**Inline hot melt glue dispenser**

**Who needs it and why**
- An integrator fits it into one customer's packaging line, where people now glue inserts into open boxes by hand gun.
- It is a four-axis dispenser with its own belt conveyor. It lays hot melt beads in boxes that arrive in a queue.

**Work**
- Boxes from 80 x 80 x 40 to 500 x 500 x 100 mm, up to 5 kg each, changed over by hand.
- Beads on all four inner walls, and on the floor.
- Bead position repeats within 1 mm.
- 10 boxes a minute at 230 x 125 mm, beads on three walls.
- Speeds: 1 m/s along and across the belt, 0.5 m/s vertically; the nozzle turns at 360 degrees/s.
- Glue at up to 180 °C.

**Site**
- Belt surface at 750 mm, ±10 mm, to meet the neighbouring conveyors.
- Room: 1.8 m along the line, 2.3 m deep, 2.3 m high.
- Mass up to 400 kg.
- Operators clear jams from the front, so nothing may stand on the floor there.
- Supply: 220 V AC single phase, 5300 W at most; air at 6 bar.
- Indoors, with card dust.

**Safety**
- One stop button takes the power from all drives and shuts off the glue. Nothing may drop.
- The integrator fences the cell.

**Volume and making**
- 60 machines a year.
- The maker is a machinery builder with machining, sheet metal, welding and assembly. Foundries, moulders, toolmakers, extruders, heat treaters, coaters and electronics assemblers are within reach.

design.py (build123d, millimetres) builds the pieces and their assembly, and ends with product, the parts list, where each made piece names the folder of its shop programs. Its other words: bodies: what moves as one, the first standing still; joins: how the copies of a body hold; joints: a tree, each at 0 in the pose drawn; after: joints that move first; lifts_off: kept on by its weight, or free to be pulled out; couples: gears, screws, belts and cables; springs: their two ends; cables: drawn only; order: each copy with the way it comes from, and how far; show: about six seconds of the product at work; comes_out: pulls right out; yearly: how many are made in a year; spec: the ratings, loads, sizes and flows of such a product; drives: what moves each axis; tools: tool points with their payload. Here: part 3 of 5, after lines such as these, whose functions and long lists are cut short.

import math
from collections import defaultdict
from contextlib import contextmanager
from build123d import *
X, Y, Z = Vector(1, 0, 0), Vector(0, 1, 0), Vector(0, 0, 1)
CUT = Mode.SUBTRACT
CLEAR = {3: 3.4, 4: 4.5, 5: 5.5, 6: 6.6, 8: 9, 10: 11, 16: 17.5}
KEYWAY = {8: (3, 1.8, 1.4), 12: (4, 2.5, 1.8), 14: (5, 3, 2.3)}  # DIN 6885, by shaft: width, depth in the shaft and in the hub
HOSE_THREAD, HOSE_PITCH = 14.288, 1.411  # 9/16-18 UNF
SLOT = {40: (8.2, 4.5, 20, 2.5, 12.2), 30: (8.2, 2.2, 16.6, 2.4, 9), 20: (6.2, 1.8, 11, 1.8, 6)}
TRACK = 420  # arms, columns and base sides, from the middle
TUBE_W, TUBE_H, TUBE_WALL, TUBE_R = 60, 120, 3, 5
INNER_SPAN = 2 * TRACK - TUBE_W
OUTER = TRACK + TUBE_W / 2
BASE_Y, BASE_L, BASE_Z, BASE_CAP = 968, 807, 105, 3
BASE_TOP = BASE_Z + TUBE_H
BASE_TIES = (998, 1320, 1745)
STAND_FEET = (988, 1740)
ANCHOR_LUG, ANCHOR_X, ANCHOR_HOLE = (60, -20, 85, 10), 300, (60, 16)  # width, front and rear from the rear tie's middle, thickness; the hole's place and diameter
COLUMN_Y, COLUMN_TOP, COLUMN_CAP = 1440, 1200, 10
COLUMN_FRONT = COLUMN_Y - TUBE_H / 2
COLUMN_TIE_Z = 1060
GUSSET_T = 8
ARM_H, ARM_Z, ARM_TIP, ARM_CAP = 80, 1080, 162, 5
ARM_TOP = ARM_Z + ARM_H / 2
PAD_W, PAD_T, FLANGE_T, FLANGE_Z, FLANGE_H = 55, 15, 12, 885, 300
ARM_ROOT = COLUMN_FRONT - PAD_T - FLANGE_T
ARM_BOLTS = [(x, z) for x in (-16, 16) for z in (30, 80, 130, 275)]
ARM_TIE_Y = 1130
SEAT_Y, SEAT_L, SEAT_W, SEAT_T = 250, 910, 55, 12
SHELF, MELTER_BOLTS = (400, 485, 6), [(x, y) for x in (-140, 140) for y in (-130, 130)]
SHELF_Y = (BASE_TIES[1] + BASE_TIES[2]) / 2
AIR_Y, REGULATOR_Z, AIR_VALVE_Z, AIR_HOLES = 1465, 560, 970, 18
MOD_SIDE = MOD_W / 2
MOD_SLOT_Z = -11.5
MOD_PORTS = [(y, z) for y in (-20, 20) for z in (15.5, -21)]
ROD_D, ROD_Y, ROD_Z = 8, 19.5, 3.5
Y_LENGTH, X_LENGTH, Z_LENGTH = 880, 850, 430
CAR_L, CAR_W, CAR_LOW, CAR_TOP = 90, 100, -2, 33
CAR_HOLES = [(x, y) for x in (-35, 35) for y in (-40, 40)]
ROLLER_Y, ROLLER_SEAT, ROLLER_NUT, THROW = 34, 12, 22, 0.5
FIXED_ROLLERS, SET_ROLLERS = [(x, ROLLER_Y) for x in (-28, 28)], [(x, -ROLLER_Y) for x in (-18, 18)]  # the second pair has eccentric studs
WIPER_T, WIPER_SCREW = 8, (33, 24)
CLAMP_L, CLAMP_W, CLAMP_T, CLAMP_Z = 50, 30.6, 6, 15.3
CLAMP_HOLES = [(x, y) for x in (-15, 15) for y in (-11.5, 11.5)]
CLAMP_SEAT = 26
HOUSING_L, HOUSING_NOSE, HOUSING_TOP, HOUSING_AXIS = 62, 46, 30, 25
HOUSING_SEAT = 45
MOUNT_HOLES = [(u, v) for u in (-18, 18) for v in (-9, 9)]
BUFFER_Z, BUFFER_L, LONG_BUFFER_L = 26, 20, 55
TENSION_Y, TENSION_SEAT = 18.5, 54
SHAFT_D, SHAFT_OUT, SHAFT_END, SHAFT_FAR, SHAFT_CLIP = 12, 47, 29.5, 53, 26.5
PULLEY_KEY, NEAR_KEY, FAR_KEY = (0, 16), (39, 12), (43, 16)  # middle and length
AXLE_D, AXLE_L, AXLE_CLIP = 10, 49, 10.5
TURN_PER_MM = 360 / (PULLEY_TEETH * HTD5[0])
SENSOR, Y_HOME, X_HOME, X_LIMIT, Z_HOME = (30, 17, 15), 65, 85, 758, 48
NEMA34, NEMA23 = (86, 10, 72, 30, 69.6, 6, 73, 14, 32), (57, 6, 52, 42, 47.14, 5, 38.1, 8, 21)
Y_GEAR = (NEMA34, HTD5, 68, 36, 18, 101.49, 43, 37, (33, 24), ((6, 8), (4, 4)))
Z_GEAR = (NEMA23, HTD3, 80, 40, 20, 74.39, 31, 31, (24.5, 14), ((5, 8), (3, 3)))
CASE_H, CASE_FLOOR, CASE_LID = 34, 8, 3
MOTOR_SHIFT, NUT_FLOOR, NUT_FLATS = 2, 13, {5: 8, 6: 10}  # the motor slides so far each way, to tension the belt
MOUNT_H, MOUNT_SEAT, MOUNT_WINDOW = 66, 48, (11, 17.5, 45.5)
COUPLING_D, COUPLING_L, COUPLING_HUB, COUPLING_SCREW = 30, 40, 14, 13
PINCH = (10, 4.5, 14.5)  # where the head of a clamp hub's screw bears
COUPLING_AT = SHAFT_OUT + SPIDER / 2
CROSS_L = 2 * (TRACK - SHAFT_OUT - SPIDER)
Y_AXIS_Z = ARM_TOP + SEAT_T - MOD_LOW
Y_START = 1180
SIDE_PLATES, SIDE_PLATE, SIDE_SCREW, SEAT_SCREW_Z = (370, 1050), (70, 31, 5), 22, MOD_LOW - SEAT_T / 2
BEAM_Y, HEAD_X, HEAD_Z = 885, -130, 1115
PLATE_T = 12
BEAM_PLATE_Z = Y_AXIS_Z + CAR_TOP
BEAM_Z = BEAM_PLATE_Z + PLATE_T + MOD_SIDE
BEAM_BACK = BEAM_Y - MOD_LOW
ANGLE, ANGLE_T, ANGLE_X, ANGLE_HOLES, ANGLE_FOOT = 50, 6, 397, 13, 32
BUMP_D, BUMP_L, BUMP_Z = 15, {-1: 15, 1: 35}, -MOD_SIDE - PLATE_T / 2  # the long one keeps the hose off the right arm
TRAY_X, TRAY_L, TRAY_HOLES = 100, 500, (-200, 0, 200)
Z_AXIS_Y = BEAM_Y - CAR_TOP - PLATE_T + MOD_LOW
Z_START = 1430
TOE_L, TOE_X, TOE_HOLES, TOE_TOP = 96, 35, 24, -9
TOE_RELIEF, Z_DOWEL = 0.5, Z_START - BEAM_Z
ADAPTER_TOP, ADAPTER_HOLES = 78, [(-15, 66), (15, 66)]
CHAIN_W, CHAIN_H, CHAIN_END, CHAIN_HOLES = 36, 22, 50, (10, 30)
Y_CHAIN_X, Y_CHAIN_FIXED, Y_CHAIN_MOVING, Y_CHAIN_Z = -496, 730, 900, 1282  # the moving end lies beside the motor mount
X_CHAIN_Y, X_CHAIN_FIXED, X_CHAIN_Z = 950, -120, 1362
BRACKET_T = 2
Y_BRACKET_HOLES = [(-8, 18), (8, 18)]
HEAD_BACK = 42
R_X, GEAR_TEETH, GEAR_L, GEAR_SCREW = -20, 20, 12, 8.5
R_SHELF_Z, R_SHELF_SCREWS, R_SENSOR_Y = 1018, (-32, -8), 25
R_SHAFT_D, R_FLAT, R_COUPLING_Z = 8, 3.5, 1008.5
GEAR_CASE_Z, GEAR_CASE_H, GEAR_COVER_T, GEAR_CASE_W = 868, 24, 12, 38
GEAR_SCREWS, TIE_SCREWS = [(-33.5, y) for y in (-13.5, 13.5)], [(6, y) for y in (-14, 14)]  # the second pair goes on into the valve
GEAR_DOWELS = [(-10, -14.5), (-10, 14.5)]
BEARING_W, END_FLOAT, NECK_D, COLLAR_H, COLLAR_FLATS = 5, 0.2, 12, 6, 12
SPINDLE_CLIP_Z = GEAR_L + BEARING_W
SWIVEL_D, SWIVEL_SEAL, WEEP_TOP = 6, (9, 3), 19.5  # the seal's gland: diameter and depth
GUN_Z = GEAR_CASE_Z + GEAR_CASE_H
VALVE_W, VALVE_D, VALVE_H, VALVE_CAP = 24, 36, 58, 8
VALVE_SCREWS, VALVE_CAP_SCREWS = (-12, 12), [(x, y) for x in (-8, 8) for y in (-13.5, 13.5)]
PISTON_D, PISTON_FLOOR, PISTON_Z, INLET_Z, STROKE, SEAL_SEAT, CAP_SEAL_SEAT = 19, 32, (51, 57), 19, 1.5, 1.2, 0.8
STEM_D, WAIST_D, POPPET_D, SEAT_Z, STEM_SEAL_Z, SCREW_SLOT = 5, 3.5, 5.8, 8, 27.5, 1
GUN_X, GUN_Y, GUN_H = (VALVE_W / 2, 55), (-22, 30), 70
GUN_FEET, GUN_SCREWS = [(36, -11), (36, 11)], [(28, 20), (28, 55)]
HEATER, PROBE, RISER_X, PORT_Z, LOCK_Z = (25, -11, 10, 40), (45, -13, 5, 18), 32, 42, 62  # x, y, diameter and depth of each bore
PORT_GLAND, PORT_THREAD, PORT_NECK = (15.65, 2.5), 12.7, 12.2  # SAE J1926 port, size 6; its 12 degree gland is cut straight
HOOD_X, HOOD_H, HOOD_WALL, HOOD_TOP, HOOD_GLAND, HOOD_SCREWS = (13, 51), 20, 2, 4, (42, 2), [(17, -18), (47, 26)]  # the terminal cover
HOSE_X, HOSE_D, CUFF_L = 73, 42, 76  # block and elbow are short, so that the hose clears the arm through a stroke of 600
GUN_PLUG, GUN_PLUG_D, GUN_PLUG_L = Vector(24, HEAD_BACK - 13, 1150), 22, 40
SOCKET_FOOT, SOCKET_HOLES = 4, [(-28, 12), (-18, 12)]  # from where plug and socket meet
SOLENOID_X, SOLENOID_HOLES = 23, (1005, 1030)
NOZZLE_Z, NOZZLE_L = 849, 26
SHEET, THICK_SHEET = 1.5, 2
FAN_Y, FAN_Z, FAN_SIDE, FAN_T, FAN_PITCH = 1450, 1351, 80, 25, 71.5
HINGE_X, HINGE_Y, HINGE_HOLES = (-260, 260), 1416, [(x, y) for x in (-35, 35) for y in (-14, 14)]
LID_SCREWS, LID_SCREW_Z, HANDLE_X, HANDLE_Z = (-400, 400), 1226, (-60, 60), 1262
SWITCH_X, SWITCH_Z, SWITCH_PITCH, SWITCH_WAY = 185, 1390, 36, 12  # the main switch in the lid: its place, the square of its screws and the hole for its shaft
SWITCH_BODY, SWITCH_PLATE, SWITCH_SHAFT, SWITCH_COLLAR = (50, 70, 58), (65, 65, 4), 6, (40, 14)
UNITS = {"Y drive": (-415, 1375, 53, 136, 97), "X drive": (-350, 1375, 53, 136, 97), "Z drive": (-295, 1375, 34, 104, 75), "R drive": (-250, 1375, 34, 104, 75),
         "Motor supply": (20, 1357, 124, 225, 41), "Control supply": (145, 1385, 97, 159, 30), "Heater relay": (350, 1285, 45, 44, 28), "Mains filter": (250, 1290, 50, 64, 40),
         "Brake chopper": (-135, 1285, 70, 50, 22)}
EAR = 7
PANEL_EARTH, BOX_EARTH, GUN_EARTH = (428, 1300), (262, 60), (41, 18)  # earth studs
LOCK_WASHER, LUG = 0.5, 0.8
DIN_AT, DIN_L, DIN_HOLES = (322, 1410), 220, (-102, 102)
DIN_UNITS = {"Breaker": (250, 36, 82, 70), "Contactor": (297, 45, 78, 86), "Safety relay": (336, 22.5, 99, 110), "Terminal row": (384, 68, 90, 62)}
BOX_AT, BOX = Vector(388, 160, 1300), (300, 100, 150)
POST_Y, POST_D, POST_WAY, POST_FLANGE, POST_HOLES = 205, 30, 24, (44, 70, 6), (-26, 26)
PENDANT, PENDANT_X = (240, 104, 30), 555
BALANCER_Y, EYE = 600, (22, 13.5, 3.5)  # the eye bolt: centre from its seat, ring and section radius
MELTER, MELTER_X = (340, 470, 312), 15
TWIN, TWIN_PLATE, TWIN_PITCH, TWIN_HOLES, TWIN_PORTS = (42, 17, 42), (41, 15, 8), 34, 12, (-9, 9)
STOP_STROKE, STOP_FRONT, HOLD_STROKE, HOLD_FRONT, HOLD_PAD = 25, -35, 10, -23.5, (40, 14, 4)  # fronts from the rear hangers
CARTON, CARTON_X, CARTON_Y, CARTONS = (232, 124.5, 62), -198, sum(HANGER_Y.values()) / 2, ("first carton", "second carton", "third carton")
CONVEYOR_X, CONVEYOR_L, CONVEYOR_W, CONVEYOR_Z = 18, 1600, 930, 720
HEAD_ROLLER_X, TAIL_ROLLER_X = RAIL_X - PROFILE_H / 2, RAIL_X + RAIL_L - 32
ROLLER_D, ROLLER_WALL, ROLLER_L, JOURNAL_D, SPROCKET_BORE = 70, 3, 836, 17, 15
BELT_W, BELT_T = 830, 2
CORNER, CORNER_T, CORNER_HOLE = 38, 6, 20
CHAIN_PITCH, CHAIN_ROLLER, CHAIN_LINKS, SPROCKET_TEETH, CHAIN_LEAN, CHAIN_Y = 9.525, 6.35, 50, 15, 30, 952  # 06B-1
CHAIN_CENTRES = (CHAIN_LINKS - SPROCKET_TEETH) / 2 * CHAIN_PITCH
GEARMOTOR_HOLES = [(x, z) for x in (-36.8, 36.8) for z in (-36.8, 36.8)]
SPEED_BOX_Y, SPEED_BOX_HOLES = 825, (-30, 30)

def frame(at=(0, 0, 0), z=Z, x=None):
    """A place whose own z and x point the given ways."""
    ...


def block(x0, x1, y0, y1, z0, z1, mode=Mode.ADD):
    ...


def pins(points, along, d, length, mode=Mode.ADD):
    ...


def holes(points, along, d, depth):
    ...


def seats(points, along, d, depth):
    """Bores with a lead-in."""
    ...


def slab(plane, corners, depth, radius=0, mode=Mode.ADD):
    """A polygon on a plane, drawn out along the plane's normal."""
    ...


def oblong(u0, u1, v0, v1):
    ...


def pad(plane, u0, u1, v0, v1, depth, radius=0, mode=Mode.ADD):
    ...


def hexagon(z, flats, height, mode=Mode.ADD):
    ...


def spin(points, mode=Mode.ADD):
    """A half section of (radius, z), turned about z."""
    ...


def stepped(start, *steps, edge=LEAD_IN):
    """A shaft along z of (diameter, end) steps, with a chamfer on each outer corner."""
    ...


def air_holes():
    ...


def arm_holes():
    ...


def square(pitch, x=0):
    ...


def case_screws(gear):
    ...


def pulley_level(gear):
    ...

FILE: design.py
def make_chain_end():
    """The end bracket of a cable chain, running toward +x."""
    half = CHAIN_W / 2
    with BuildPart() as end:
        block(0, CHAIN_END, -half + 3, half - 3, 0, 3)
        for s in (-1, 1):
            pad(Plane.XZ.offset(-s * (half - 1.5) - 1.5), 0, CHAIN_END, 0, CHAIN_H, 3, 4)
            holes([(CHAIN_END - 8, s * half, CHAIN_H / 2)], -s * Y, 7, 1)
        block(CHAIN_END - 14, CHAIN_END - 4, -half + 3, half - 3, CHAIN_H - 2, CHAIN_H)
        holes([(x, 0, 0) for x in CHAIN_HOLES], Z, CLEAR[4], 3)
    return end.part


def make_push_in_fitting():
    with BuildPart() as fitting:
        stepped(-4, (5, 0), (10, 15), (11, 18))
        holes([(0, 0, 18)], -Z, 6, 13)
        holes([(0, 0, 18)], -Z, 2.5, 22)
    return fitting.part


def make_hose_elbow():
    reach = HOSE_X - GUN_X[1]
    with BuildPart() as elbow:
        stepped(-11, (HOSE_THREAD, -PORT_GLAND[1] - 0.5), (PORT_NECK, 0), (16, reach))
        hexagon(0, 19, 9)
        block(-9, 9, -9, 9, reach - 9, reach + 9)
        pins([(9, 0, reach)], X, HOSE_THREAD, 14)
        holes([(0, 0, -11)], Z, 6, reach + 14)
        holes([(0, 0, reach)], X, 6, 25)
    return elbow.part


def make_hose_cuff():
    with BuildPart() as cuff:
        hexagon(0, 19, 16)
        spin([(0, 16), (12, 16), (HOSE_D / 2 - 1, 26), (HOSE_D / 2, CUFF_L), (0, CUFF_L)])
        pins([(0, HOSE_D / 2 + 2, CUFF_L - 20)], Z, 12, 20)  # where its heater's lead leaves
        holes([(0, 0, 0)], Z, HOSE_THREAD, 11)
        holes([(0, 0, 0)], Z, 6, CUFF_L)
    return cuff.part


def connector_half(side):
    r, end = GUN_PLUG_D / 2, side * GUN_PLUG_L
    spin([(0, 0), (r + side * 0.5, 0), (r + side * 0.5, 0.3 * end), (r - 2, 0.35 * end), (r - 2, 0.75 * end), (6, end), (0, end)])


def make_gun_plug():
    with BuildPart() as plug:
        connector_half(-1)
    return plug.part


def make_gun_socket():
    """Its foot lies on the head plate."""
    back = HEAD_BACK - GUN_PLUG.Y
    with BuildPart() as socket:
        connector_half(1)
        pad(Plane.XZ.offset(-back), SOCKET_HOLES[0][0] - 6, 6, 4, 20, SOCKET_FOOT, 2)
        holes([(x, back, z) for x, z in SOCKET_HOLES], -Y, CLEAR[4], SOCKET_FOOT)
    return socket.part


def make_small_gland():
    with BuildPart() as gland:
        spin([(0, -8), (6, -8), (6, 5.5), (8.4, 5.5), (8.4, 16), (6, 22), (0, 22)])
        hexagon(0, 15, 3.5)
        holes([(0, 0, -8)], Z, 6.5, 30)
    return gland.part


def make_solenoid_valve():
    with BuildPart() as valve:
        pad(Plane.XY, -10, 10, -8, 35, 20, 2)
        holes([(0, z - SOLENOID_HOLES[0], 0) for z in SOLENOID_HOLES], Z, CLEAR[4], 20)
        pins([(0, 12, 20)], Z, 10, 12)
        pins([(10, 12, 10)], X, 10, 12)
        pins([(0, 35, 10)], Y, 9, 31)
        pins([(0, 66, 10)], Y, 14, 5)
    return valve.part


def make_solenoid_coil():
    with BuildPart() as coil:
        pad(Plane.XY, -10, 10, 35, 66, 38, 3)
        holes([(0, 35, 10)], Y, 9, 31)
    return coil.part


def make_stand_foot():
    with BuildPart() as foot:
        spin([(0, 10), (60, 10), (60, 20), (52, 26), (22, 36), (0, 36)])
        hexagon(36, 24, 16)
        stepped(52, (16, 335), edge=1.5)
    return foot.part


def make_conveyor_foot():
    with BuildPart() as foot:
        spin([(0, 0), (28, 0), (30, 2), (30, 11), (26, 15), (10, 18), (0, 18)])
        stepped(18, (12, 75), edge=1)
    return foot.part


def make_corner_bracket():
    with BuildPart() as bracket:
        slab(Plane.XZ.offset(-18), [(0, 0), (CORNER, 0), (CORNER, CORNER_T), (CORNER_T, CORNER), (0, CORNER)], 36)
        block(CORNER_T, CORNER, -14, 14, CORNER_T, CORNER, CUT)
        for plane, depth in ((Plane.XY, CORNER_T), (Plane.ZY, -CORNER_T)):
            with BuildSketch(plane):
                with Locations((CORNER_HOLE + 1.5, 0)):
                    SlotCenterToCenter(3, CLEAR[6])
            extrude(amount=depth, mode=CUT)
    return bracket.part


def make_brace_bracket():
    lean, up = Vector(-1, 0, 1).normalized(), Vector(1, 0, 1).normalized()
    tip, knee = lean * 42, 4 * math.tan(math.radians(22.5))
    with BuildPart() as bracket:
        slab(Plane.XZ.offset(-14), [(0, 0), (42, 0), (42, 4), (knee, 4), ((tip + up * 4).X, (tip + up * 4).Z), (tip.X, tip.Z)], 28)
        holes([X * 26], Z, CLEAR[6], 4)
        holes([lean * 26], up, CLEAR[6], 4)
    return bracket.part


def make_balancer():
    """Hangs under its split ring; the origin is where that bears on the eye."""
    with BuildPart() as balancer:
        slab(Plane.YZ.offset(-17), [(-26, -20), (-48, -45), (-44, -80), (-22, -130), (22, -130), (44, -80), (48, -45), (26, -20)], 34, 12)
        pins([(-22, 0, -59)], X, 76, 44)
        pins([(-26, 0, -59)], X, 22, 52)
        pins([(22, 0, -113)], -X, 16, 44)
        pins([(0, 0, -128)], -Z, 10, 8)
        with Locations(frame((0, 0, -17.7), Y)):
            Torus(5, 1.75)
    return balancer.part


def make_eye_bolt():
    centre, ring, section = EYE
    with BuildPart() as bolt:
        stepped(-8, (6, 0), (20, 7.5), edge=0.3)
        with Locations(frame((0, 0, centre), Y, Z)):
            Torus(ring, section)
    return bolt.part


def make_mains_plug():
    with BuildPart() as plug:
        stepped(0, (20, 22), (44, 60), (58, 115), (62, 121), (55, 160), edge=1.5)
        holes([(0, 0, 160)], -Z, 50, 38)
        with Locations((0, 0, 140)), PolarLocations(12.5, 3):
            Cylinder(3, 36)
    return plug.part


def make_ball_stop():
    with BuildPart() as ball:
        Sphere(9)
        holes([(0, 0, -9)], Z, 2.2, 18)
    return ball.part


def make_melter():
    w, d, h = MELTER
    with BuildPart() as melter:
        pad(Plane.XY, -w / 2, w / 2, -d / 2, d / 2, h, 15)
        with Locations(*[(s * w / 2, 0, 150) for s in (-1, 1)]):  # louvres
            with Locations(*[(0, 0, 20 * k) for k in range(6)]):
                Box(4, 220, 7, mode=CUT)
        pins([(0, d / 2, 100)], Y, 24, 10)
        pins([(0, d / 2 + 10, 100)], Y, HOSE_THREAD, 14)
        holes([(0, d / 2 + 24, 100)], -Y, 6, 40)
        holes([(x, y, 0) for x, y in MELTER_BOLTS], Z, 6, 14)
    return melter.part


def make_melter_top():
    w, d, h = MELTER
    with BuildPart() as top:
        pad(Plane.XY.offset(h), -w / 2 - 4, w / 2 + 4, -d / 2 - 4, d / 2 + 4, 26, 19)
        fillet(top.edges().group_by(Axis.Z)[-1], 8)
        pins([(-135, -195, h + 26)], Z, 34, 30)  # pressure knob
    return top.part


def make_pump_hood():
    low = MELTER[2] + 26
    with BuildPart() as hood:
        for z, u, v in ((low, 112, 72), (low + 218, 94, 60)):
            with BuildSketch(Plane.XY.offset(z)):
                with Locations((10, -95)):
                    RectangleRounded(2 * u, 2 * v, 20)
        loft()
        fillet(hood.edges().group_by(Axis.Z)[-1], 14)
        pad(Plane.XY.offset(low), -108, 128, -173, -17, 10, 22)
        with Locations((10, -95, low + 218)), GridLocations(16, 0, 8, 1):  # vents
            Box(6, 70, 4, mode=CUT)
        with Locations(frame((10, -162, low + 120), Y)), GridLocations(16, 26, 8, 5):
            Box(6, 18, 12, mode=CUT)
    return hood.part


def make_tank_lid():
    low = MELTER[2] + 26
    with BuildPart() as lid:
        pad(Plane.XY.offset(low), -105, 125, 15, 210, 14, 14)
        slab(Plane.XZ.offset(-120), [(-45, low + 14), (-45, low + 50), (65, low + 50), (65, low + 14), (53, low + 14), (53, low + 38), (-33, low + 38), (-33, low + 14)], 16)
    return lid.part


def make_regulator():
    """Filter-regulator with its bracket on z = 0 and y up."""
    with BuildPart() as unit:
        pad(Plane.XY, -26, 26, -40, 8, 2, 3)
        pad(Plane.XY.offset(2), -21, 21, -58, -18, 42, 5)
        pins([(0, -18, 24)], Y, 24, 38)
        pins([(0, -58, 24)], -Y, 34, 62)
        pins([(0, -120, 24)], -Y, 10, 16)
        pins([(0, -38, 44)], Z, 42, 22)
        pins([(-36, -38, 24)], X, 16, 72)
        holes([(s * AIR_HOLES, 0, 0) for s in (-1, 1)], Z, CLEAR[5], 2)
    return unit.part


def make_air_valve():
    with BuildPart() as valve:
        pad(Plane.XY, -26, 26, -18, 18, 24, 2)
        pad(Plane.XY, 26, 66, -14, 24, 34, 3)
        pins([(0, -18, 12)], -Y, 12, 14)
        pins([(0, 18, 12)], Y, 12, 14)
        holes([(s * AIR_HOLES, 0, 0) for s in (-1, 1)], Z, CLEAR[5], 24)
    return valve.part


def make_unit(name):
    """A cased unit with two ears and a terminal strip."""
    w, h, d = UNITS[name][2:]
    with BuildPart() as unit:
        pad(Plane.XY, -w / 2, w / 2, -h / 2 - EAR - 6, h / 2 + EAR + 6, 2, 2)
        pad(Plane.XY.offset(2), -w / 2, w / 2, -h / 2, h / 2, d - 2, 1)
        with Locations((0, h / 8, d)):
            with GridLocations(0, h / 12, 1, 7):
                Box(0.6 * w, h / 30, 3, mode=CUT)
        block(2 - w / 2, w / 2 - 2, -h / 2, 12 - h / 2, d - 9, d, CUT)
        holes([(0, s * (h / 2 + EAR), 0) for s in (-1, 1)], Z, CLEAR[4], 2)
    return unit.part


def make_din_rail():
    with BuildPart() as rail:  # EN 60715, 35 x 7.5
        half = [(13.5, 0), (13.5, 6.5), (17.5, 6.5), (17.5, 7.5), (12.5, 7.5), (12.5, 1)]
        slab(Plane.YZ.offset(-DIN_L / 2), half + [(-y, z) for y, z in half[::-1]], DIN_L)
        holes([(x, 0, 0) for x in DIN_HOLES], Z, CLEAR[4], 1)
    return rail.part


def make_din_unit(name):
    w, h, d = DIN_UNITS[name][1:]
    half = [(17.55, 7.5), (17.55, 6.45), (17, 6.45), (17.6, 4), (19, 4), (19, 7.5), (h / 2, 7.5), (h / 2, 0.7 * d), (h / 4, 0.7 * d), (h / 4, d)]
    with BuildPart() as unit:
        block(-w / 2, w / 2, -h / 2, h / 2, 7.5, 9)
        slab(Plane.YZ.offset(-w / 2), [(17.55, 9)] + half[1:5] + [(19, 9)], w)
        slab(Plane.YZ.offset(-w / 2), [(-y, z) for y, z in [(17.55, 9)] + half[1:5] + [(19, 9)]], w)
        slab(Plane.YZ.offset(-w / 2), half[6:] + [(-y, z) for y, z in half[:5:-1]], w)
        holes([(x * w / 4, s * 0.38 * h, 0.7 * d) for x in (-1, 1) for s in (-1, 1)], -Z, 5, 6)
    return unit.part


def make_fan():
    with BuildPart() as fan:
        pad(Plane.XY, -FAN_SIDE / 2, FAN_SIDE / 2, -FAN_SIDE / 2, FAN_SIDE / 2, FAN_T, 4)
        holes([(0, 0, 0)], Z, FAN_SIDE - 4, FAN_T)
        pins([(0, 0, 1)], Z, 34, FAN_T - 3)
        block(-39, 39, -2, 2, 1, 4)
        with PolarLocations(26, 7):
            with Locations((0, 0, 14)):
                Box(21, 17, 1.2, rotation=(45, 0, 0))
        holes([(x, y, 0) for x, y in square(FAN_PITCH)], Z, 4, FAN_T)
    return fan.part


def make_hinge():
    with BuildPart() as hinge:
        pad(Plane.XY, -50, 50, -22, 22, 3, 3)
        pins([(-50, 0, 6)], X, 11, 100)
        holes([(x, y, 0) for x, y in HINGE_HOLES], Z, CLEAR[4], 3)
    return hinge.part

def make_lid_handle():
    (left, right), high = HANDLE_X, 42
    with BuildPart() as handle:
        slab(Plane.XZ.offset(-9), [(left - 9, 0), (left - 9, high), (right + 9, high), (right + 9, 0), (right - 9, 0), (right - 9, high - 12), (left + 9, high - 12), (left + 9, 0)], 18)
        fillet(handle.edges().filter_by(Axis.Y).filter_by_position(Axis.Z, 1, high), 10)
        holes([(x, 0, 0) for x in HANDLE_X], Z, 5, 12)
    return handle.part


def make_main_switch():
    """Behind the lid, whose outer face is z = 0; its shaft stands out through it."""
    (w, h, d), face = SWITCH_BODY, -THICK_SHEET
    with BuildPart() as switch:
        pad(Plane.XY.offset(face), -w / 2, w / 2, -h / 2, h / 2, -d, 2)
        stepped(face, (SWITCH_SHAFT, SWITCH_COLLAR[1] + 6))
        holes([(x, y, face) for x, y in square(SWITCH_PITCH)], -Z, 4, 10)
    return switch.part


def make_main_switch_plate():
    w, h, t = SWITCH_PLATE
    with BuildPart() as plate:
        pad(Plane.XY, -w / 2, w / 2, -h / 2, h / 2, t, 4)
        pins([(0, 0, 0)], Z, *SWITCH_COLLAR)
        seats([(0, 0, 0)], Z, SWITCH_SHAFT + 0.5, SWITCH_COLLAR[1])
        holes([(x, y, 0) for x, y in square(SWITCH_PITCH)], Z, CLEAR[4], t)
    return plate.part


def make_main_switch_handle():
    d, foot = SWITCH_COLLAR
    with BuildPart() as handle:
        stepped(foot, (d, foot + 4))
        pad(Plane.XY.offset(foot + 4), -6, 6, -d / 2, d / 2, 16, 3)
        holes([(0, 0, foot)], Z, SWITCH_SHAFT + 0.2, 7)
        holes([(-6, d / 4, foot + 12)], X, 7, 12)  # for a padlock
    return handle.part


def make_post_liner():
    """Its bush snaps into the post's top; its conduit reaches down into the arm."""
    r, t, end = POST_WAY / 2 - 0.1, POST_FLANGE[2], ARM_TOP - BOX_AT.Z - 8
    with BuildPart() as liner:
        spin([(9.5, 3), (r + 2, 3), (r + 2.5, 0), (r, 0), (r, -t), (r + 0.5, -t), (10.6, -t - 8), (10.6, end), (9.5, end)])
    return liner.part


def make_earth_lug():
    with BuildPart() as lug:
        spin(oblong(2.15, 4, 0, LUG))
        block(3, 9, -1.5, 1.5, 0, LUG)
        pins([(7, 0, 2.2)], X, 4, 9)
    return lug.part


def make_grommet(hole, wall):
    r = hole / 2
    with BuildPart() as grommet:
        spin([(r - 3, -wall - 2), (r + 0.3, -wall - 2), (r + 1.5, -wall), (r, -wall), (r, 0), (r + 4, 0), (r + 3, 2.5), (r - 3, 2.5)])
    return grommet.part


def make_gland():
    with BuildPart() as gland:
        stepped(-9, (20, 0), (22, 24), edge=1)
        hexagon(0, 24, 6)
        holes([(0, 0, -9)], Z, 12, 33)
    return gland.part


def make_panel_body(barrel, collar, height, depth):
    """A round panel device: collar in front of the panel, threaded barrel and contacts behind."""
    with BuildPart() as body:
        stepped(-depth, (barrel - 3, -14), (barrel, 0), (collar, height))
    return body.part


def make_push_button():
    with BuildPart() as button:
        stepped(-32, (16, -14), (19, 0), (22, 2), (14.5, 2.8), edge=0.4)
    return button.part


def make_mushroom():
    with BuildPart() as head:
        stepped(11, (20, 19), (31, 31), edge=2.5)
    return head.part


def make_knob():
    with BuildPart() as knob:
        stepped(8, (22, 14))
        pad(Plane.XY.offset(14), -4, 4, -11, 11, 11, 2)
    return knob.part


def make_controller():
    with BuildPart() as case:
        pad(Plane.XY, -24, 24, -24, 24, 11, 2)
        block(-22.2, 22.2, -22.2, 22.2, -78, 0)
        block(-19, 19, 2, 19, 10.6, 11, CUT)
        block(-20, 20, 1, 20, 9.6, 10.6, CUT)
        with Locations((0, -13, 11)):
            with GridLocations(10, 0, 4, 1):
                Box(7, 7, 2)
    return case.part


def make_controller_display():
    with BuildPart() as display:
        block(-20, 20, 1, 20, 9.6, 10.6)
    return display.part


def make_controller_clamp():
    with BuildPart() as clamp:
        pad(Plane.XY.offset(-SHEET), -25, 25, -25, 25, -10, 1)
        block(-22.2, 22.2, -22.2, 22.2, -20, 0, CUT)
    return clamp.part


def make_rocker_housing():
    with BuildPart() as housing:
        pad(Plane.XY, -15.5, 15.5, -12.5, 12.5, 2.2, 1)
        half = [(14.2, 0), (14.2, -SHEET), (14.75, -SHEET), (14, -8), (14, -17)]
        slab(Plane.XZ.offset(-10.9), half + [(-x, z) for x, z in half[::-1]], 21.8)
    return housing.part


def make_rocker():
    with BuildPart() as rocker:
        slab(Plane.XZ.offset(-9), [(-12, 2.2), (12, 2.2), (12, 3.2), (0, 4), (-12, 7)], 18)
    return rocker.part


def make_pendant_shell():
    w, d, h = PENDANT
    with BuildPart() as shell:
        pad(Plane.XY, -w / 2, w / 2, -d / 2, d / 2, h / 2, 14)
        fillet(shell.edges().group_by(Axis.Z)[0], 5)
        pins([(w / 2 - 2, 0, 8)], X, 14, 26)
    return shell.part


def make_pendant_face():
    w, d, h = PENDANT
    with BuildPart() as face:
        pad(Plane.XY.offset(h / 2), 2 - w / 2, w / 2 - 2, 2 - d / 2, d / 2 - 2, h / 2 - 1, 12)
        fillet(face.edges().group_by(Axis.Z)[-1], 5)
        block(-102, -30, -36, 36, h - 2, h, CUT)
        with Locations((42, 0, h - 1)):
            with GridLocations(18, 18, 7, 4):
                Box(13, 13, 2)
    return face.part


def make_twin_body(stroke):
    """Lies on y = 0, with its front on z = 0 and its ports behind."""
    (w, h, length), back = TWIN, -TWIN[2] - stroke
    with BuildPart() as body:
        pad(Plane.XY, -w / 2, w / 2, 0, h, back, 1)
        holes([(x, h / 2, back + 8) for x in TWIN_PORTS], Z, 10.1, 8 + stroke)
        holes([(x, h / 2, back + 8) for x in TWIN_PORTS], Z, 6.2, length + stroke)
        holes([(x, h / 2, back) for x in TWIN_PORTS], Z, 5, 4.5)
        holes([(s * TWIN_PITCH / 2, 0, -TWIN_HOLES) for s in (-1, 1)], Y, CLEAR[4], h)
    return body.part


def make_twin_rods(stroke, out):
    (w, h, t), middle, piston = TWIN_PLATE, TWIN[1] / 2, 8 + out - TWIN[2] - stroke
    with BuildPart() as rods:
        pad(Plane.XY.offset(1 + out), -w / 2, w / 2, middle - h / 2, middle + h / 2, t, 1)
        pins([(x, middle, piston) for x in TWIN_PORTS], Z, 6, 1 + out - piston)
        pins([(x, middle, piston) for x in TWIN_PORTS], Z, 10, 8)
    return rods.part


def make_hold_back_pad():
    w, h, t = HOLD_PAD
    with BuildPart() as sponge:
        block(-w / 2, w / 2, -h / 2, h / 2, 0, t)
    return sponge.part


def make_carton():
    w, d, h = CARTON
    with BuildPart() as carton:
        block(0, w - 0.5, -d / 2, d / 2, 0, h)
        block(1.5, w - 2, 1.5 - d / 2, d / 2 - 1.5, 1.5, h, CUT)
    return carton.part


def make_conveyor_belt():
    with BuildPart() as belt:
        with BuildSketch(Plane.XZ):
            SlotCenterToCenter(TAIL_ROLLER_X - HEAD_ROLLER_X, ROLLER_D + 2 * BELT_T)
            SlotCenterToCenter(TAIL_ROLLER_X - HEAD_ROLLER_X, ROLLER_D, mode=CUT)
        extrude(amount=BELT_W / 2, both=True)
    return belt.part


def make_sprocket(first_gap):
    """Teeth about z = 0, hub toward +z, keyway and set screw along +x."""
    r = CHAIN_PITCH / 2 / math.sin(math.pi / SPROCKET_TEETH)
    with BuildPart() as sprocket:
        with BuildSketch(Plane.XY.offset(-2.65)):
            Circle(r + 1.9)
            with PolarLocations(r, SPROCKET_TEETH, first_gap):
                Circle(CHAIN_ROLLER / 2 + 0.05, mode=CUT)
                Polygon((0, -3.2), (3, -4.4), (3, 4.4), (0, 3.2), align=None, mode=CUT)
        extrude(amount=5.3)
        pins([(0, 0, 2.65)], Z, 34, 19.7)
        holes([(0, 0, -3)], Z, SPROCKET_BORE + 0.02, 26)
        block(0, 9.8, -2.5, 2.5, -3, 23, CUT)
        holes([(0, 0, 12)], X, 5, 18)
    return sprocket.part


def make_roller_chain():
    r, run = CHAIN_PITCH / 2 / math.sin(math.pi / SPROCKET_TEETH), CHAIN_CENTRES / CHAIN_PITCH
    half = [Vector(k * CHAIN_PITCH, r) if k < run else Vector(CHAIN_CENTRES, 0) + Vector(0, r).rotate(Axis.Z, (run - k) * 360 / SPROCKET_TEETH) for k in range(CHAIN_LINKS // 2)]
    rollers = half + [Vector(CHAIN_CENTRES, 0) - p for p in half]
    with BuildPart() as chain:
        for s in (-1, 1):
            with BuildSketch(Plane.XY.offset(s * 2.86)):
                with Locations((CHAIN_CENTRES / 2, 0)):
                    SlotCenterToCenter(CHAIN_CENTRES, 2 * r + 8.2)
                    SlotCenterToCenter(CHAIN_CENTRES, 2 * r - 8.2, mode=CUT)
            extrude(amount=s * 2.5)
        pins([p - Z * 2.86 for p in rollers], Z, CHAIN_ROLLER, 5.72)
    return chain.part


def make_gearmotor():
    with BuildPart() as motor:
        pad(Plane.XY, -45, 45, -45, 45, -72, 6)
        pad(Plane.XY.offset(-72), -45, 45, -45, 45, -14, 12)
        stepped(-262, (92, -215), (88, -86), edge=3)
        block(-70, -40, -28, 28, -165, -100)
        pins([(0, 0, 0)], Z, 34, 5)
        holes([(0, 0, 5)], -Z, SPROCKET_BORE + 0.1, 45)
        holes([(x, y, 0) for x, y in GEARMOTOR_HOLES], -Z, 6, 16)
    return motor.part


def make_gearmotor_shaft():
    sprocket = CHAIN_Y - CONVEYOR_W
    with BuildPart() as shaft:
        stepped(-39.95, (SPROCKET_BORE, sprocket + 22))
        block(0, 9.5, -2.5, 2.5, sprocket, sprocket + 20)
    return shaft.part


def make_speed_box():
    """Hangs by its ear, which lies on x = 0."""
    with BuildPart() as box:
        pad(Plane.XY.offset(-180), 0, 236, -55, 55, 162, 3)
        block(0, 2, -45, 45, -20, 14)
        holes([(0, y, 0) for y in SPEED_BOX_HOLES], X, CLEAR[6], 2)
        holes([(x, -55, -155) for x in (30, 206)], Y, 7, 1)
    return box.part


# ======================================================================== Where each copy goes, and in which order
PLACES, BODIES, JOINS, JOINTS, COUPLES = defaultdict(list), defaultdict(list, frame=[]), [], [], []
STEPS, HERE, BODY, LUGS = [[]], [Location()], ["frame"], {}


def listed(vector):
    return [round(v, 4) + 0 for v in vector]


def spot(point):
    return (HERE[-1] * Location(Vector(point))).position


def heading(way):
    return listed((spot(way) - spot((0, 0, 0))).normalized())


@contextmanager
def within(place=Location(), body=None):
    """Copies put inside are placed from this origin, and move with this body."""
    HERE.append(HERE[-1] * place)
    BODY.append(body or BODY[-1])
    yield
    HERE.pop()
    BODY.pop()


def copy(piece, place=Location(), body=None):
    PLACES[piece].append(HERE[-1] * place)
    name = f"{piece}-{len(PLACES[piece])}"
    BODIES[body or BODY[-1]].append(name)
    return name


def step(names, source=None, travel=60, then=None, **how):
    """The copies come from the source; then is a second move, further out."""
    if then:
        how["path"] = [listed(Vector(heading(source)) * travel), listed(then)]
    elif source:
        how.update({"from": heading(source), "travel": travel})
    STEPS[-1].append({"put": names, **how})
    return names


def put(piece, place=Location(), source=None, travel=60, body=None, then=None, **joins):
    """One copy in a step of its own; weld=, press= and the like name what it is joined to."""
    name = step([copy(piece, place, body)], source, travel, then)[0]
    for how, others in joins.items():
        JOINS.extend([name, other, how] for other in ([others] if isinstance(others, str) else others))
    return name


def unit(pieces, place, source, travel=60, **bodies):
    """The parts of one bought unit, in one step; the last may belong to a body of its own."""
    return step([copy(piece, place, bodies.get("last") if piece == pieces[-1] else None) for piece in pieces], source, travel)


@contextmanager
def group(name, source=None, travel=60, then=None):
    """What is put inside is built aside, and then fitted as one."""
    STEPS.append([])
    yield
    steps = STEPS.pop()
    STEPS[-1].append({"group": name, "steps": steps})
    step(["@" + name], source, travel, then)


def screws(piece, points, outward, then=None):
    length = float(piece.rpartition("x")[2])
    return step([copy(piece, frame(p, outward)) for p in points], outward, length + (2 if then else 12), then)


def set_screw(size, length, tip, outward, travel=30):
    """Goes in with thread locker, as do all screws on the moving parts."""
    return put(f"Set screw M{size}x{length}", frame(Vector(tip) + outward * length, outward), outward, travel)


def shaft_key(middle, length):
    """In its seat on a pulley shaft along z."""
    put(f"Key 4x{length}", frame((KEYWAY[SHAFT_D][1] - SHAFT_D / 2, 0, middle), -X, Z), -X, 10)


def clinch_nuts(size, points, outward, sheet):
    JOINS.extend([nut, sheet, "press"] for nut in step([copy(f"Clinch nut M{size}", frame(p, outward)) for p in points], outward, 6))


def rivet_nuts(points, outward, tube):
    JOINS.extend([nut, tube, "crimp"] for nut in step([copy("Rivet nut M5", frame(p, outward)) for p in points], outward, 20))


def hammer_nuts(series, points, outward, along):
    for p in points:
        seat = Vector(p) - outward * SLOT[series][1]
        step([copy(f"Hammer nut {series}", frame(seat, outward, along))], outward, 20, turn={"at": listed(spot(seat)), "axis": heading(outward), "angle": 90})


@contextmanager
def on_slots(series, points, outward, along, screw, thickness, then=None):
    """What is put inside is screwed to hammer nuts in a profile's slots."""
    hammer_nuts(series, points, outward, along)
    yield
    screws(screw, [Vector(p) + outward * thickness for p in points], outward, then)


def bearing(name, place, source, inner, outer, travel=60):
    return step([copy(f"{name} inner ring", place, inner), copy(f"{name} outer ring", place, outer)], source, travel)


def hinge(name, on, at, axis):
    JOINTS.append({"name": name, "type": "hinge", "on": on, "moves": name, "at": listed(spot(at)), "axis": heading(axis)})


def earth_stud(name, place, wall=0):
    """A lug on a toothed washer, which bites through the coat: screwed to a tapped hole, or with a nut through a wall."""
    with within(place):
        if wall:
            put("Earth stud", frame((0, 0, -wall), -Z), -Z, 20)
        put("Lock washer", source=Z, travel=12)
        LUGS[name] = put("Earth lug", Pos(0, 0, LOCK_WASHER), Z, 12)
        put("Nut M4" if wall else "Earth stud", Pos(0, 0, LOCK_WASHER + LUG), Z, 15)


def build_stand():
    with group("base weldment"):
        level = BASE_Z + TUBE_H / 2
        ties = [put("Base tie", frame((-INNER_SPAN / 2, y, level), X, Y), Z) for y in BASE_TIES]
        sides = {s: put("Base side", frame((s * TRACK, BASE_Y + BASE_L - BASE_CAP, level), -Y), s * X, weld=ties) for s in (-1, 1)}
        put("Melter shelf", Pos(MELTER_X, SHELF_Y, BASE_TOP), Z, weld=ties[1:])
        for s in (-1, 1):
            put("Anchor lug", Pos(s * ANCHOR_X, BASE_TIES[-1], BASE_Z - ANCHOR_LUG[3]), -Z, weld=ties[-1])
        columns = []
        for s, side in sides.items():
            put("Base cap", frame((s * TRACK, BASE_Y + BASE_CAP, level), -Y), -Y, weld=side)
            put("Base cap", frame((s * TRACK, BASE_Y + BASE_L, level), -Y), Y, weld=side)
            column = put("Left column" if s < 0 else "Right column", Pos(s * TRACK, COLUMN_Y, BASE_TOP), Z, weld=side)
            put("Column cap", Pos(s * TRACK, COLUMN_Y, COLUMN_TOP), Z, weld=column)
            put("Column pad", frame((s * TRACK, COLUMN_FRONT, FLANGE_Z), -Y), -Y, weld=column)
            put("Front gusset", frame((s * (TRACK + 17) + GUSSET_T / 2, COLUMN_FRONT, BASE_TOP), -X, -Y), s * X, weld=[column, side])
            put("Rear gusset", frame((s * (TRACK + 17) - GUSSET_T / 2, COLUMN_FRONT + TUBE_H, BASE_TOP), X, Y), s * X, weld=[column, side])
            columns.append(column)
        put("Cross tie", frame((-INNER_SPAN / 2, COLUMN_Y, COLUMN_TIE_Z), X, Y), Y, 150, weld=columns)
    rivet_nuts([(-OUTER, y, z) for y, z in air_holes()], -X, columns[0])
    for k, (x, y) in enumerate((s * TRACK, y) for s in (-1, 1) for y in STAND_FEET):
        with group(f"stand foot {k + 1}", -Z, 260):
            unit(["Stand foot", "Stand foot pad"], Pos(x, y, 0), None)
            put("Nut M16", Pos(x, y, BASE_Z - 14.8), Z, 260)
        put("Nut M16", Pos(x, y, BASE_TOP), Z, 130)
    with group("arm weldment", -Y, 100):
        tie = put("Cross tie", frame((-INNER_SPAN / 2, ARM_TIE_Y, ARM_Z), X, Y))
        for s in (-1, 1):
            arm_copy = put("Left arm" if s < 0 else "Right arm", frame((s * TRACK, ARM_ROOT, ARM_Z), -Y), s * X, weld=tie)
            put("Arm cap", frame((s * TRACK, ARM_TIP + ARM_CAP * (s > 0), ARM_Z), -s * Y, s * X), -Y, weld=arm_copy)
            flange = put("Arm flange", frame((s * TRACK, ARM_ROOT + FLANGE_T, FLANGE_Z), -Y), Y, weld=arm_copy)
            put("Arm rib", frame((s * TRACK - GUSSET_T / 2, ARM_ROOT, ARM_TOP - ARM_H), X, -Y), s * X, weld=[arm_copy, flange])
            put("Module seat", Pos(s * TRACK, SEAT_Y, ARM_TOP), Z, weld=arm_copy)
    for s in (-1, 1):
        for k in (-1, 1):  # from either side of the rib
            screws("Cap screw M10x25", [(s * TRACK + x, ARM_ROOT, FLANGE_Z + z) for x, z in ARM_BOLTS if x * k > 0], -Y, k * X * 70)
    for s, tube in ((-1, "Left arm-1"), (1, "Right arm-1")):
        rivet_nuts([(s * OUTER, y, z) for y, z in arm_holes()], s * X, tube)
    earth_stud("stand", frame((TRACK, ARM_ROOT + FLANGE_T / 2, FLANGE_Z + FLANGE_H), Z, -X))  # flanges and pads meet on bare metal
    for piece, z, screw, thickness in (("Filter regulator", REGULATOR_Z, "Cap screw M5x16", 2), ("Air valve", AIR_VALVE_Z, "Cap screw M5x40", 24)):
        put(piece, frame((-OUTER, AIR_Y, z), -X, -Y) * Rot(0, 0, 180 * (piece == "Air valve")), -X)
        screws(screw, [(-OUTER - thickness, AIR_Y + s * AIR_HOLES, z) for s in (-1, 1)], -X)


def build_module(name, axis, length, at, carriage_body, shaft_body, shaft, out, sensors=()):
    """One belt module, with its carriage at x = at and its shaft standing out toward out * y. Gives the name of that shaft."""
    on, idler_body = BODY[-1], f"{name} idler"
    profile = put(f"{axis} profile")
    for s in (-1, 1):  # slid in, then the seat's lips are rolled down on it
        put(f"{axis} guide rod", frame((0, s * ROD_Y, ROD_Z), X), X, length + 10, crimp=profile)
    with within(Pos(at, 0, 0), carriage_body), group(f"{name} carriage", X, length - at + 70):
        carriage = put("Carriage")
        step([copy("Track roller", Pos(x, y, ROLLER_SEAT)) for x, y in FIXED_ROLLERS], -Z, 30)
        step([copy("Eccentric roller", Pos(x - THROW, y, ROLLER_SEAT)) for x, y in SET_ROLLERS], -Z, 40)  # turned by their hexagon sockets, from the open side, against the lock nuts
        step([copy("Lock nut M6", Pos(x, y, ROLLER_NUT)) for x, y in SET_ROLLERS], Z, 20)
        clamp = put("Belt clamp", Pos(0, 0, CLAMP_Z), -Z, 30)
        screws("Cap screw M4x16", [(x, y, CLAMP_SEAT) for x, y in CLAMP_HOLES], Z)
        for s in (-1, 1):
            step([copy("Wiper", frame((s * (CAR_L / 2 + WIPER_T * (k != s)), 0, 0), k * X, k * Y)) for k in (-1, 1)], s * X, 20)
            screws("Button screw M4x16", [(s * (CAR_L / 2 + WIPER_T), k * WIPER_SCREW[0], WIPER_SCREW[1]) for k in (-1, 1)], s * X)
    with group(f"{name} drive end", -X, 80):
        housing = put("Drive housing", Rot(0, 0, 180))
        put("Long buffer" if axis == "Y" else "Buffer", frame((0, 0, BUFFER_Z), X, Z), X, 20)
        with within(Pos(-HOUSING_AXIS, 0, 0), shaft_body):
            pulley = put("Drive pulley", frame(z=-Y), X, 60)
            with within(frame(z=out * Y)), group(f"{name} shaft with its key", Z, 130):
                spindle = put(shaft)
                shaft_key(*PULLEY_KEY)
            for s in (-1, 1):
                inner, outer = bearing("Drive bearing", frame(s * SHAFT_CLIP * Y, -s * Y), s * Y, shaft_body, on, 40)
                JOINS.extend([[outer, housing, "press"], [spindle, inner, "press"]])
                put("Circlip 12", frame(s * SHAFT_CLIP * Y, s * Y), s * Y, 40)
            set_screw(5, 6, X * SHAFT_D / 2, X)
            if name != "Y right":
                with within(frame(z=(-out if axis == "Y" else out) * Y)):
                    shaft_key(*(FAR_KEY if axis == "Y" else NEAR_KEY))
    screws("Cap screw M4x55", [(-HOUSING_SEAT, y, z) for y, z in MOD_PORTS], -X)
    with within(Pos(length, 0, 0)):
        with group(f"{name} idler end", X, 80):
            put("Idler housing")
            put("Buffer", frame((0, 0, BUFFER_Z), -X, Z), -X, 20)
            with within(Pos(HOUSING_AXIS, 0, 0)), group(f"{name} idler set", -X, 70):
                idler = put("Idler pulley", frame(z=-Y), body=idler_body)
                rings = [bearing("Idler bearing", frame(-AXLE_CLIP * Y, Y), -Y, on, idler_body, 20)]
                axle = put("Idler axle", frame(z=-Y), Y, 60)  # through the open side, with a tube behind the first inner ring
                rings.append(bearing("Idler bearing", frame(AXLE_CLIP * Y, -Y), Y, on, idler_body, 30))  # by a sleeve on both rings, with axle and pulley standing on the anvil
                for inner, outer in rings:
                    JOINS.extend([[outer, idler, "press"], [axle, inner, "press"]])
                for s in (-1, 1):
                    put("Circlip 10", frame(s * AXLE_CLIP * Y, s * Y), s * Y, 30)
            screws("Cap screw M4x35", [(TENSION_SEAT, s * TENSION_Y, 0) for s in (-1, 1)], X)
        screws("Cap screw M4x55", [(HOUSING_SEAT, y, z) for y, z in MOD_PORTS], X)
        hinge(idler_body, on, (HOUSING_AXIS, 0, 0), Y)
    belt = step([copy(f"{axis} belt", frame((-HOUSING_AXIS, 0, 0), -Y))], in_place="threaded")[0]
    for piece, x in zip(("Home sensor", "Limit sensor"), sensors):
        with on_slots(20, [(x, MOD_SIDE, MOD_SLOT_Z)], Y, X, "Cap screw M5x20", SENSOR[2]):
            put(piece, frame((x, MOD_SIDE, MOD_SLOT_Z), Y), Y, 20)
    if name != "Y right":
        hinge(shaft_body, on, (-HOUSING_AXIS, 0, 0), Y)
        COUPLES.append({"follows": shaft_body, "drive": axis, "ratio": TURN_PER_MM * (1 if axis == "X" else -1), "between": [pulley, clamp], "belt": belt})
    COUPLES.append({"follows": idler_body, "drive": shaft_body, "between": [idler, pulley], "belt": belt})
    return spindle


def motor(pieces, size, place, rotor_body, screw, travel=60):
    """A stepper whose shaft points along its own z, with its four flange screws."""
    with within(place):
        names = unit(pieces, Location(), -Z, travel, last=rotor_body)
        screws(screw, [(x, y, -size[1]) for x, y in square(size[4])], -Z)
    return names


MOTOR_34 = ["Motor 86 flange", "Motor 86 stator", "Motor 86 encoder", "Motor 86 rotor"]


def build_reduction(axis, gear, pieces, screw):
    """A belt housing with its motor, pulleys, belt and cover, on the present origin."""
    size, centres, level, on = gear[0], gear[5], pulley_level(gear), BODY[-1]
    put(f"{axis} belt case", source=Z)
    screws("Cap screw M4x12", [(v, u, CASE_FLOOR - 4) for u, v in MOUNT_HOLES], Z)
    motor(pieces, size, frame((centres, 0, 0), Z, -Y), f"{axis} rotor", screw)
    step([copy(f"Nut M{size[5]}", Pos(x, y, NUT_FLOOR)) for x, y in square(size[4], centres)], Z, 30)
    wheels = []
    for (x, piece, body, bore), lock in zip(((0, "driven", f"{axis} shaft", SHAFT_D), (centres, "motor", f"{axis} rotor", size[7])), gear[9]):
        with within(frame((x, 0, level), x=-Y), body):
            wheels.append(put(f"{axis} {piece} pulley", source=Z))
            set_screw(*lock, X * bore / 2, X, 50)
    belt = step([copy(f"{axis} motor belt", Pos(0, 0, level))], in_place="wound")[0]  # then the motor is drawn back, and its screws are tightened
    put(f"{axis} belt cover", Pos(0, 0, CASE_H), Z, 20)
    screws("Button screw M4x10", [(x, y, CASE_H + CASE_LID) for x, y in case_screws(gear)], Z)
    hinge(f"{axis} rotor", on, (centres, 0, 0), Z * (-1 if axis == "Y" else 1))
    COUPLES.append({"follows": f"{axis} rotor", "drive": f"{axis} shaft", "between": wheels[::-1], "belt": belt})


def coupling(piece, place, source, travel=60):
    return unit([piece + " hubs", piece + " spider"], place, source, travel)


def fix_y_module():
    for x in (Y_START - y for y in SIDE_PLATES):
        for s in (-1, 1):
            with on_slots(20, [(x + k * SIDE_SCREW, s * MOD_SIDE, MOD_SLOT_Z) for k in (-1, 1)], s * Y, X, "Button screw M5x10", SIDE_PLATE[2]):
                put("Side plate", frame((x, s * MOD_SIDE, 0), s * Y, -s * X), s * Y, 20)
            screws("Button screw M5x12", [(x, s * (MOD_SIDE + SIDE_PLATE[2]), SEAT_SCREW_Z)], s * Y)


def build_y_axis():
    left, right = (frame((s * TRACK, Y_START, Y_AXIS_Z), Z, -Y) for s in (-1, 1))
    with within(left):
        with group("left Y module", Z, 100):
            shafts = [build_module("Y left", "Y", Y_LENGTH, Y_START - BEAM_Y, "beam", "Y shaft", "Through shaft", 1, [Y_HOME])]
        fix_y_module()
        with within(frame((-HOUSING_AXIS, -MOD_SIDE, 0), -Y, Z)):
            build_reduction("Y", Y_GEAR, MOTOR_34, "Cap screw M6x30")
    with within(frame((0, Y_START + HOUSING_AXIS, Y_AXIS_Z), X, -Y), "Y shaft"):
        middle = TRACK - COUPLING_AT
        with group("cross shaft", Z, 60):
            cross = put("Cross shaft", Pos(0, 0, -CROSS_L / 2))
            hubs = [coupling("Shaft coupling", Pos(0, 0, s * middle), s * Z)[0] for s in (-1, 1)]
            screws("Cap screw M4x12", [(*PINCH[:2], s * (middle - PINCH[2])) for s in (-1, 1)], Y)
    with within(right):
        with group("right Y module", Y, 100):
            shafts.append(build_module("Y right", "Y", Y_LENGTH, Y_START - BEAM_Y, "beam", "Y shaft", "Drive shaft", -1))
        fix_y_module()
    with within(frame((0, Y_START + HOUSING_AXIS, Y_AXIS_Z), X, -Y), "Y shaft"):
        screws("Cap screw M4x12", [(*PINCH[:2], s * (middle + PINCH[2])) for s in (-1, 1)], Y)
    JOINS.extend([hub, other, "clamp"] for hub, shaft in zip(hubs, shafts) for other in (shaft, cross))


def chain_end(place, sheet=BRACKET_T):
    with within(place):
        put("Cable chain end", source=Z, travel=30)
        screws("Button screw M4x12", [(x, 0, 3) for x in CHAIN_HOLES], Z)
        step([copy("Lock nut M4", frame((x, 0, -sheet), -Z)) for x in CHAIN_HOLES], -Z, 12)


def build_beam():
    top = BEAM_PLATE_Z + PLATE_T
    for s in (-1, 1):
        with within(Pos(s * TRACK, BEAM_Y, BEAM_PLATE_Z)):
            put("Beam plate", source=Z)
            screws("Countersunk screw M6x20", [(y, x, PLATE_T) for x, y in CAR_HOLES], Z)
        put("Beam angle", Pos(s * ANGLE_X, BEAM_BACK, top), Z)
        screws("Cap screw M6x16", [(s * ANGLE_X + k * ANGLE_HOLES, BEAM_BACK + ANGLE_FOOT, top + ANGLE_T) for k in (-1, 1)], Z)
    with within(frame((-X_LENGTH / 2, BEAM_Y, BEAM_Z), -Y)):
        with group("X module", Y, 120):
            build_module("X", "X", X_LENGTH, HEAD_X + X_LENGTH / 2, "slide", "X rotor", "Drive shaft", 1, [X_HOME, X_LIMIT])
    screws("Cap screw M5x12", [(s * ANGLE_X + k * ANGLE_HOLES, BEAM_BACK + ANGLE_T, BEAM_Z) for s in (-1, 1) for k in (-1, 1)], Y)
    with within(Pos(-X_LENGTH / 2 - HOUSING_AXIS, BEAM_Y, BEAM_Z + MOD_SIDE)):
        middle = COUPLING_AT - MOD_SIDE
        with within(body="X rotor"):
            coupling("Motor coupling", Pos(0, 0, middle), Z)
            set_screw(5, 8, (SHAFT_D / 2, 0, middle - COUPLING_SCREW), X)
        put("Motor mount", source=Z, travel=80)
        screws("Cap screw M4x60", [(u, v, MOUNT_SEAT) for u, v in MOUNT_HOLES], Z)
        motor(MOTOR_34, NEMA34, frame((0, 0, MOUNT_H), -Z), "X rotor", "Cap screw M6x20")
        with within(body="X rotor"):
            set_screw(5, 6, (NEMA34[7] / 2, 0, middle + COUPLING_SCREW), X)
    front = Vector(-X_LENGTH / 2 - HOUSING_AXIS, BEAM_Y - 25, BEAM_Z + MOD_SIDE)
    with group("Y chain bracket with its chain end", -Y, 70):
        put("Y chain bracket", Location(front))
        chain_end(frame((Y_CHAIN_X, Y_CHAIN_MOVING, Y_CHAIN_Z), Z, -Y))
    screws("Cap screw M4x8", [front + Vector(x, -BRACKET_T, z) for x, z in Y_BRACKET_HOLES], -Y)
    put("Chain tray", Pos(TRAY_X, BEAM_BACK, BEAM_Z), Y, 30)
    screws("Button screw M5x8", [(TRAY_X + x, BEAM_BACK + BRACKET_T, BEAM_Z) for x in TRAY_HOLES], Y)
    chain_end(Pos(X_CHAIN_FIXED, X_CHAIN_Y, top + BRACKET_T))


def build_slide():
    back = BEAM_Y - CAR_TOP
    with within(frame((HEAD_X, back, BEAM_Z), -Y)):
        plate = put("Adapter plate", source=Z, travel=30)
        screws("Countersunk screw M6x20", [(x, y, PLATE_T) for x, y in CAR_HOLES], Z)
        put("Dowel 4x12", Pos(0, 0, PLATE_T - 7), Z, 20, press=plate)
        for s in (-1, 1):  # they meet the beam plates
            put("Bump stop" if s < 0 else "Long bump stop", frame((s * CAR_L / 2, BUMP_Z, PLATE_T / 2), s * X), s * X, 20)
    put("X chain bracket", Pos(HEAD_X, back, BEAM_Z), Y, 30)
    screws("Cap screw M5x12", [(HEAD_X + x, back + BRACKET_T, BEAM_Z + z) for x, z in ADAPTER_HOLES], Y)
    chain_end(Pos(HEAD_X - 20, X_CHAIN_Y, X_CHAIN_Z))
    with within(frame((HEAD_X, Z_AXIS_Y, Z_START), -Y, -Z)):
        with group("Z module", Z, 150):
            build_module("Z", "Z", Z_LENGTH, Z_START - HEAD_Z, "head", "Z shaft", "Drive shaft", 1, [Z_HOME])
            with within(frame((-HOUSING_AXIS, MOD_SIDE, 0), Y, -Z)):
                build_reduction("Z", Z_GEAR, ["Z motor", "Z motor brake", "Z motor rotor"], "Cap screw M5x25")
        for s in (-1, 1):
            put("Toe clamp", frame((Z_DOWEL, 0, 0), Z, s * X), s * Y, 30)
            screws("Cap screw M5x25", [(Z_DOWEL + k * TOE_HOLES, s * TOE_X, TOE_TOP) for k in (-1, 1)], Z)


def build_valve():
    """The needle passes the seat's sharp edge bare, and gets its O-ring above it; a hollow punch then presses the seat home."""
    body = put("Valve body")
    with group("seat with its needle", -Z, 60):
        put("Valve seat", press=body)
        with within(body="spool"):
            put("Poppet", source=-Z, travel=45)
            put("Stem seal", Pos(0, 0, STEM_SEAL_Z), Z, 25)
    put("Valve spring", Pos(0, 0, PISTON_FLOOR), Z)
    with within(body="spool"), group("spool with its seal", Z, 60):
        put("Spool")
        put("Piston seal", Pos(0, 0, sum(PISTON_Z) / 2), Z, 15)
    put("Cap seal", Pos(0, 0, VALVE_H - CAP_SEAL_SEAT / 2), Z, 10)
    put("Valve cap", Pos(0, 0, VALVE_H), Z, 20)
    screws("Cap screw M3x14", [(x, y, VALVE_H + VALVE_CAP) for x, y in VALVE_CAP_SCREWS], Z)
    put("Air fitting", Pos(0, 0, VALVE_H + VALVE_CAP), Z, 20)
    put("Inlet seal", frame(((VALVE_W - SEAL_SEAT) / 2, 0, INLET_Z), X), X, 10)
    put("Outlet seal", Pos(0, 0, SEAL_SEAT / 2), -Z, 10)


def build_gear_case():
    """Two equal gears take the motor's shaft across to the nozzle's spindle. Cover and case are warmed to 150 C for the outer rings, so that no force goes through the balls."""
    case = put("Gear case")
    put("Shaft sleeve", Pos(R_X, 0, GEAR_CASE_H), Z, 20, press=case)
    with group("gear train", -Z, 160):
        cover = put("Gear cover")
        for x, y in GEAR_DOWELS:
            put("Dowel 4x12", Pos(x, y, -7), Z, 20, press=cover)
        lower = [bearing("Spindle bearing", Pos(0, 0, -BEARING_W), Z, "nozzle", "head", 20)]
        with within(Pos(R_X, 0, 0) * Rot(0, 0, -90), "R rotor"), group("R shaft with its gear", Z, 30):  # both inner rings are pressed on while the shaft is free
            shafts = [put("R shaft")]
            upper = [bearing("Spindle bearing", Pos(0, 0, GEAR_L), -Z, "R rotor", "head", 30)]
            put("Spur gear", source=-Z, travel=30)
            set_screw(3, 4, (R_FLAT, 0, GEAR_SCREW), X)
            lower.insert(0, bearing("Spindle bearing", Pos(0, 0, -BEARING_W), -Z, "R rotor", "head", 20))
        with within(Rot(0, 0, 180 / GEAR_TEETH - 90), "nozzle"):
            shafts.append(put("Nozzle spindle", source=-Z, travel=60))
            put("Spur gear", source=Z, travel=50)
            set_screw(3, 4, (R_FLAT, 0, GEAR_SCREW), X)
            upper.append(bearing("Spindle bearing", Pos(0, 0, GEAR_L), Z, "nozzle", "head", 30))
            put("Circlip 8", Pos(0, 0, SPINDLE_CLIP_Z), Z, 20)
    for pair, housing in ((upper, case), (lower, cover)):
        for (inner, outer), shaft in zip(pair, shafts):
            JOINS.extend([[outer, housing, "press"], [inner, shaft, "press"]])
    screws("Cap screw M3x16", [(x, y, 4 - GEAR_COVER_T) for x, y in GEAR_SCREWS], -Z)
    put("Spindle seal", Pos(0, 0, GEAR_CASE_H - SWIVEL_SEAL[1]), Z, 15, press=case)
    put("Nozzle", frame((0, 0, NOZZLE_Z - GEAR_CASE_Z), Z, Y), -Z, 30, "nozzle")

def build_head():
    back = HEAD_BACK + PLATE_T
    with group("glue head", -Y, 150):
        put("Head plate", frame((0, back, HEAD_Z), -Y))
        put("Insulator", frame((0, HEAD_BACK, GUN_Z), -Y), -Y)
        with within(Pos(0, 0, GUN_Z)), group("gun", -Y, 100):
            put("Gun block")
            for piece, (x, y, d, depth) in (("Cartridge heater", HEATER), ("Pt100 probe", PROBE)):
                put(piece, Pos(x, y, GUN_H - depth), Z)
                set_screw(4, 6, (x, y - d / 2 + 0.02, LOCK_Z), -Y)
            put("Riser plug", Pos(RISER_X, 0, GUN_H), Z, 20)
            earth_stud("gun", frame((*GUN_EARTH, GUN_H), Z, -X))
            put("Terminal cover", Pos(0, 0, GUN_H), Z, 30)
            screws("Cap screw M3x25", [(x, y, GUN_H + HOOD_H) for x, y in HOOD_SCREWS], Z)
            put("Gun gland", Pos(*HOOD_GLAND, GUN_H + HOOD_H), Z, 20)
            with within(frame((GUN_X[1], 0, PORT_Z), X, Z)):
                put("Port seal", Pos(0, 0, -PORT_GLAND[1] / 2), Z, 10)
                put("Hose elbow", source=Z, travel=30)
            with group("valve", -X, 40):
                build_valve()
            screws("Cap screw M4x25", [(7 - VALVE_W / 2, y, INLET_Z) for y in VALVE_SCREWS], -X)
            with within(Pos(0, 0, -GEAR_CASE_H)):
                with group("nozzle drive", -Z, 160):
                    build_gear_case()
                screws("Cap screw M4x25", [(x, y, 6) for x, y in GUN_FEET], -Z)
                screws("Cap screw M3x40", [(x, y, 4 - GEAR_COVER_T) for x, y in TIE_SCREWS], -Z)  # with these and its side screws out, the valve lifts off the spindle and slides out to the front
        screws("Countersunk screw M6x35", [(x, back, GUN_Z + z) for x, z in GUN_SCREWS], Y)
        with within(frame((R_X, 0, R_COUPLING_Z), Z, -Y), "R rotor"):
            put("R coupling", source=Z)
            set_screw(4, 6, (R_FLAT, 0, -6), X)
        with group("motor shelf", Z, 40):
            put("Motor shelf", Pos(R_X, 0, R_SHELF_Z))
            put("Home sensor", frame((R_X, R_SENSOR_Y, R_SHELF_Z), -Z), -Z, 20)
            screws("Cap screw M5x25", [(R_X, R_SENSOR_Y, R_SHELF_Z - SENSOR[2])], -Z)
        screws("Countersunk screw M5x20", [(x, back, R_SHELF_Z + PLATE_T / 2) for x in R_SHELF_SCREWS], Y)
        unit(["Solenoid valve", "Solenoid coil"], frame((SOLENOID_X, HEAD_BACK, SOLENOID_HOLES[0]), -Y), -Y)
        screws("Cap screw M4x30", [(SOLENOID_X, HEAD_BACK - 20, z) for z in SOLENOID_HOLES], -Y)
    screws("Cap screw M6x20", [(y, HEAD_BACK, HEAD_Z + x) for x, y in CAR_HOLES], -Y)
    motor(["R motor", "R motor encoder", "R motor rotor"], NEMA23, frame((R_X, 0, R_SHELF_Z + PLATE_T), -Z, -Y), "R rotor", "Cap screw M5x16")
    with within(frame((R_X, 0, R_COUPLING_Z), Z, -Y), "R rotor"):
        set_screw(4, 12, (R_FLAT, 0, 6), X)  # stands out, as the home sensor's flag
    put("Hose cuff", Pos(HOSE_X, 0, INLET.Z), Z, 30)
    unit(["Gun socket", "Gun plug"], Location(GUN_PLUG), -Y)
    screws("Cap screw M4x12", [GUN_PLUG + Vector(x, HEAD_BACK - GUN_PLUG.Y - SOCKET_FOOT, z) for x, z in SOCKET_HOLES], -Y)
    hinge("R rotor", "head", (R_X, 0, R_SHELF_Z), Z)
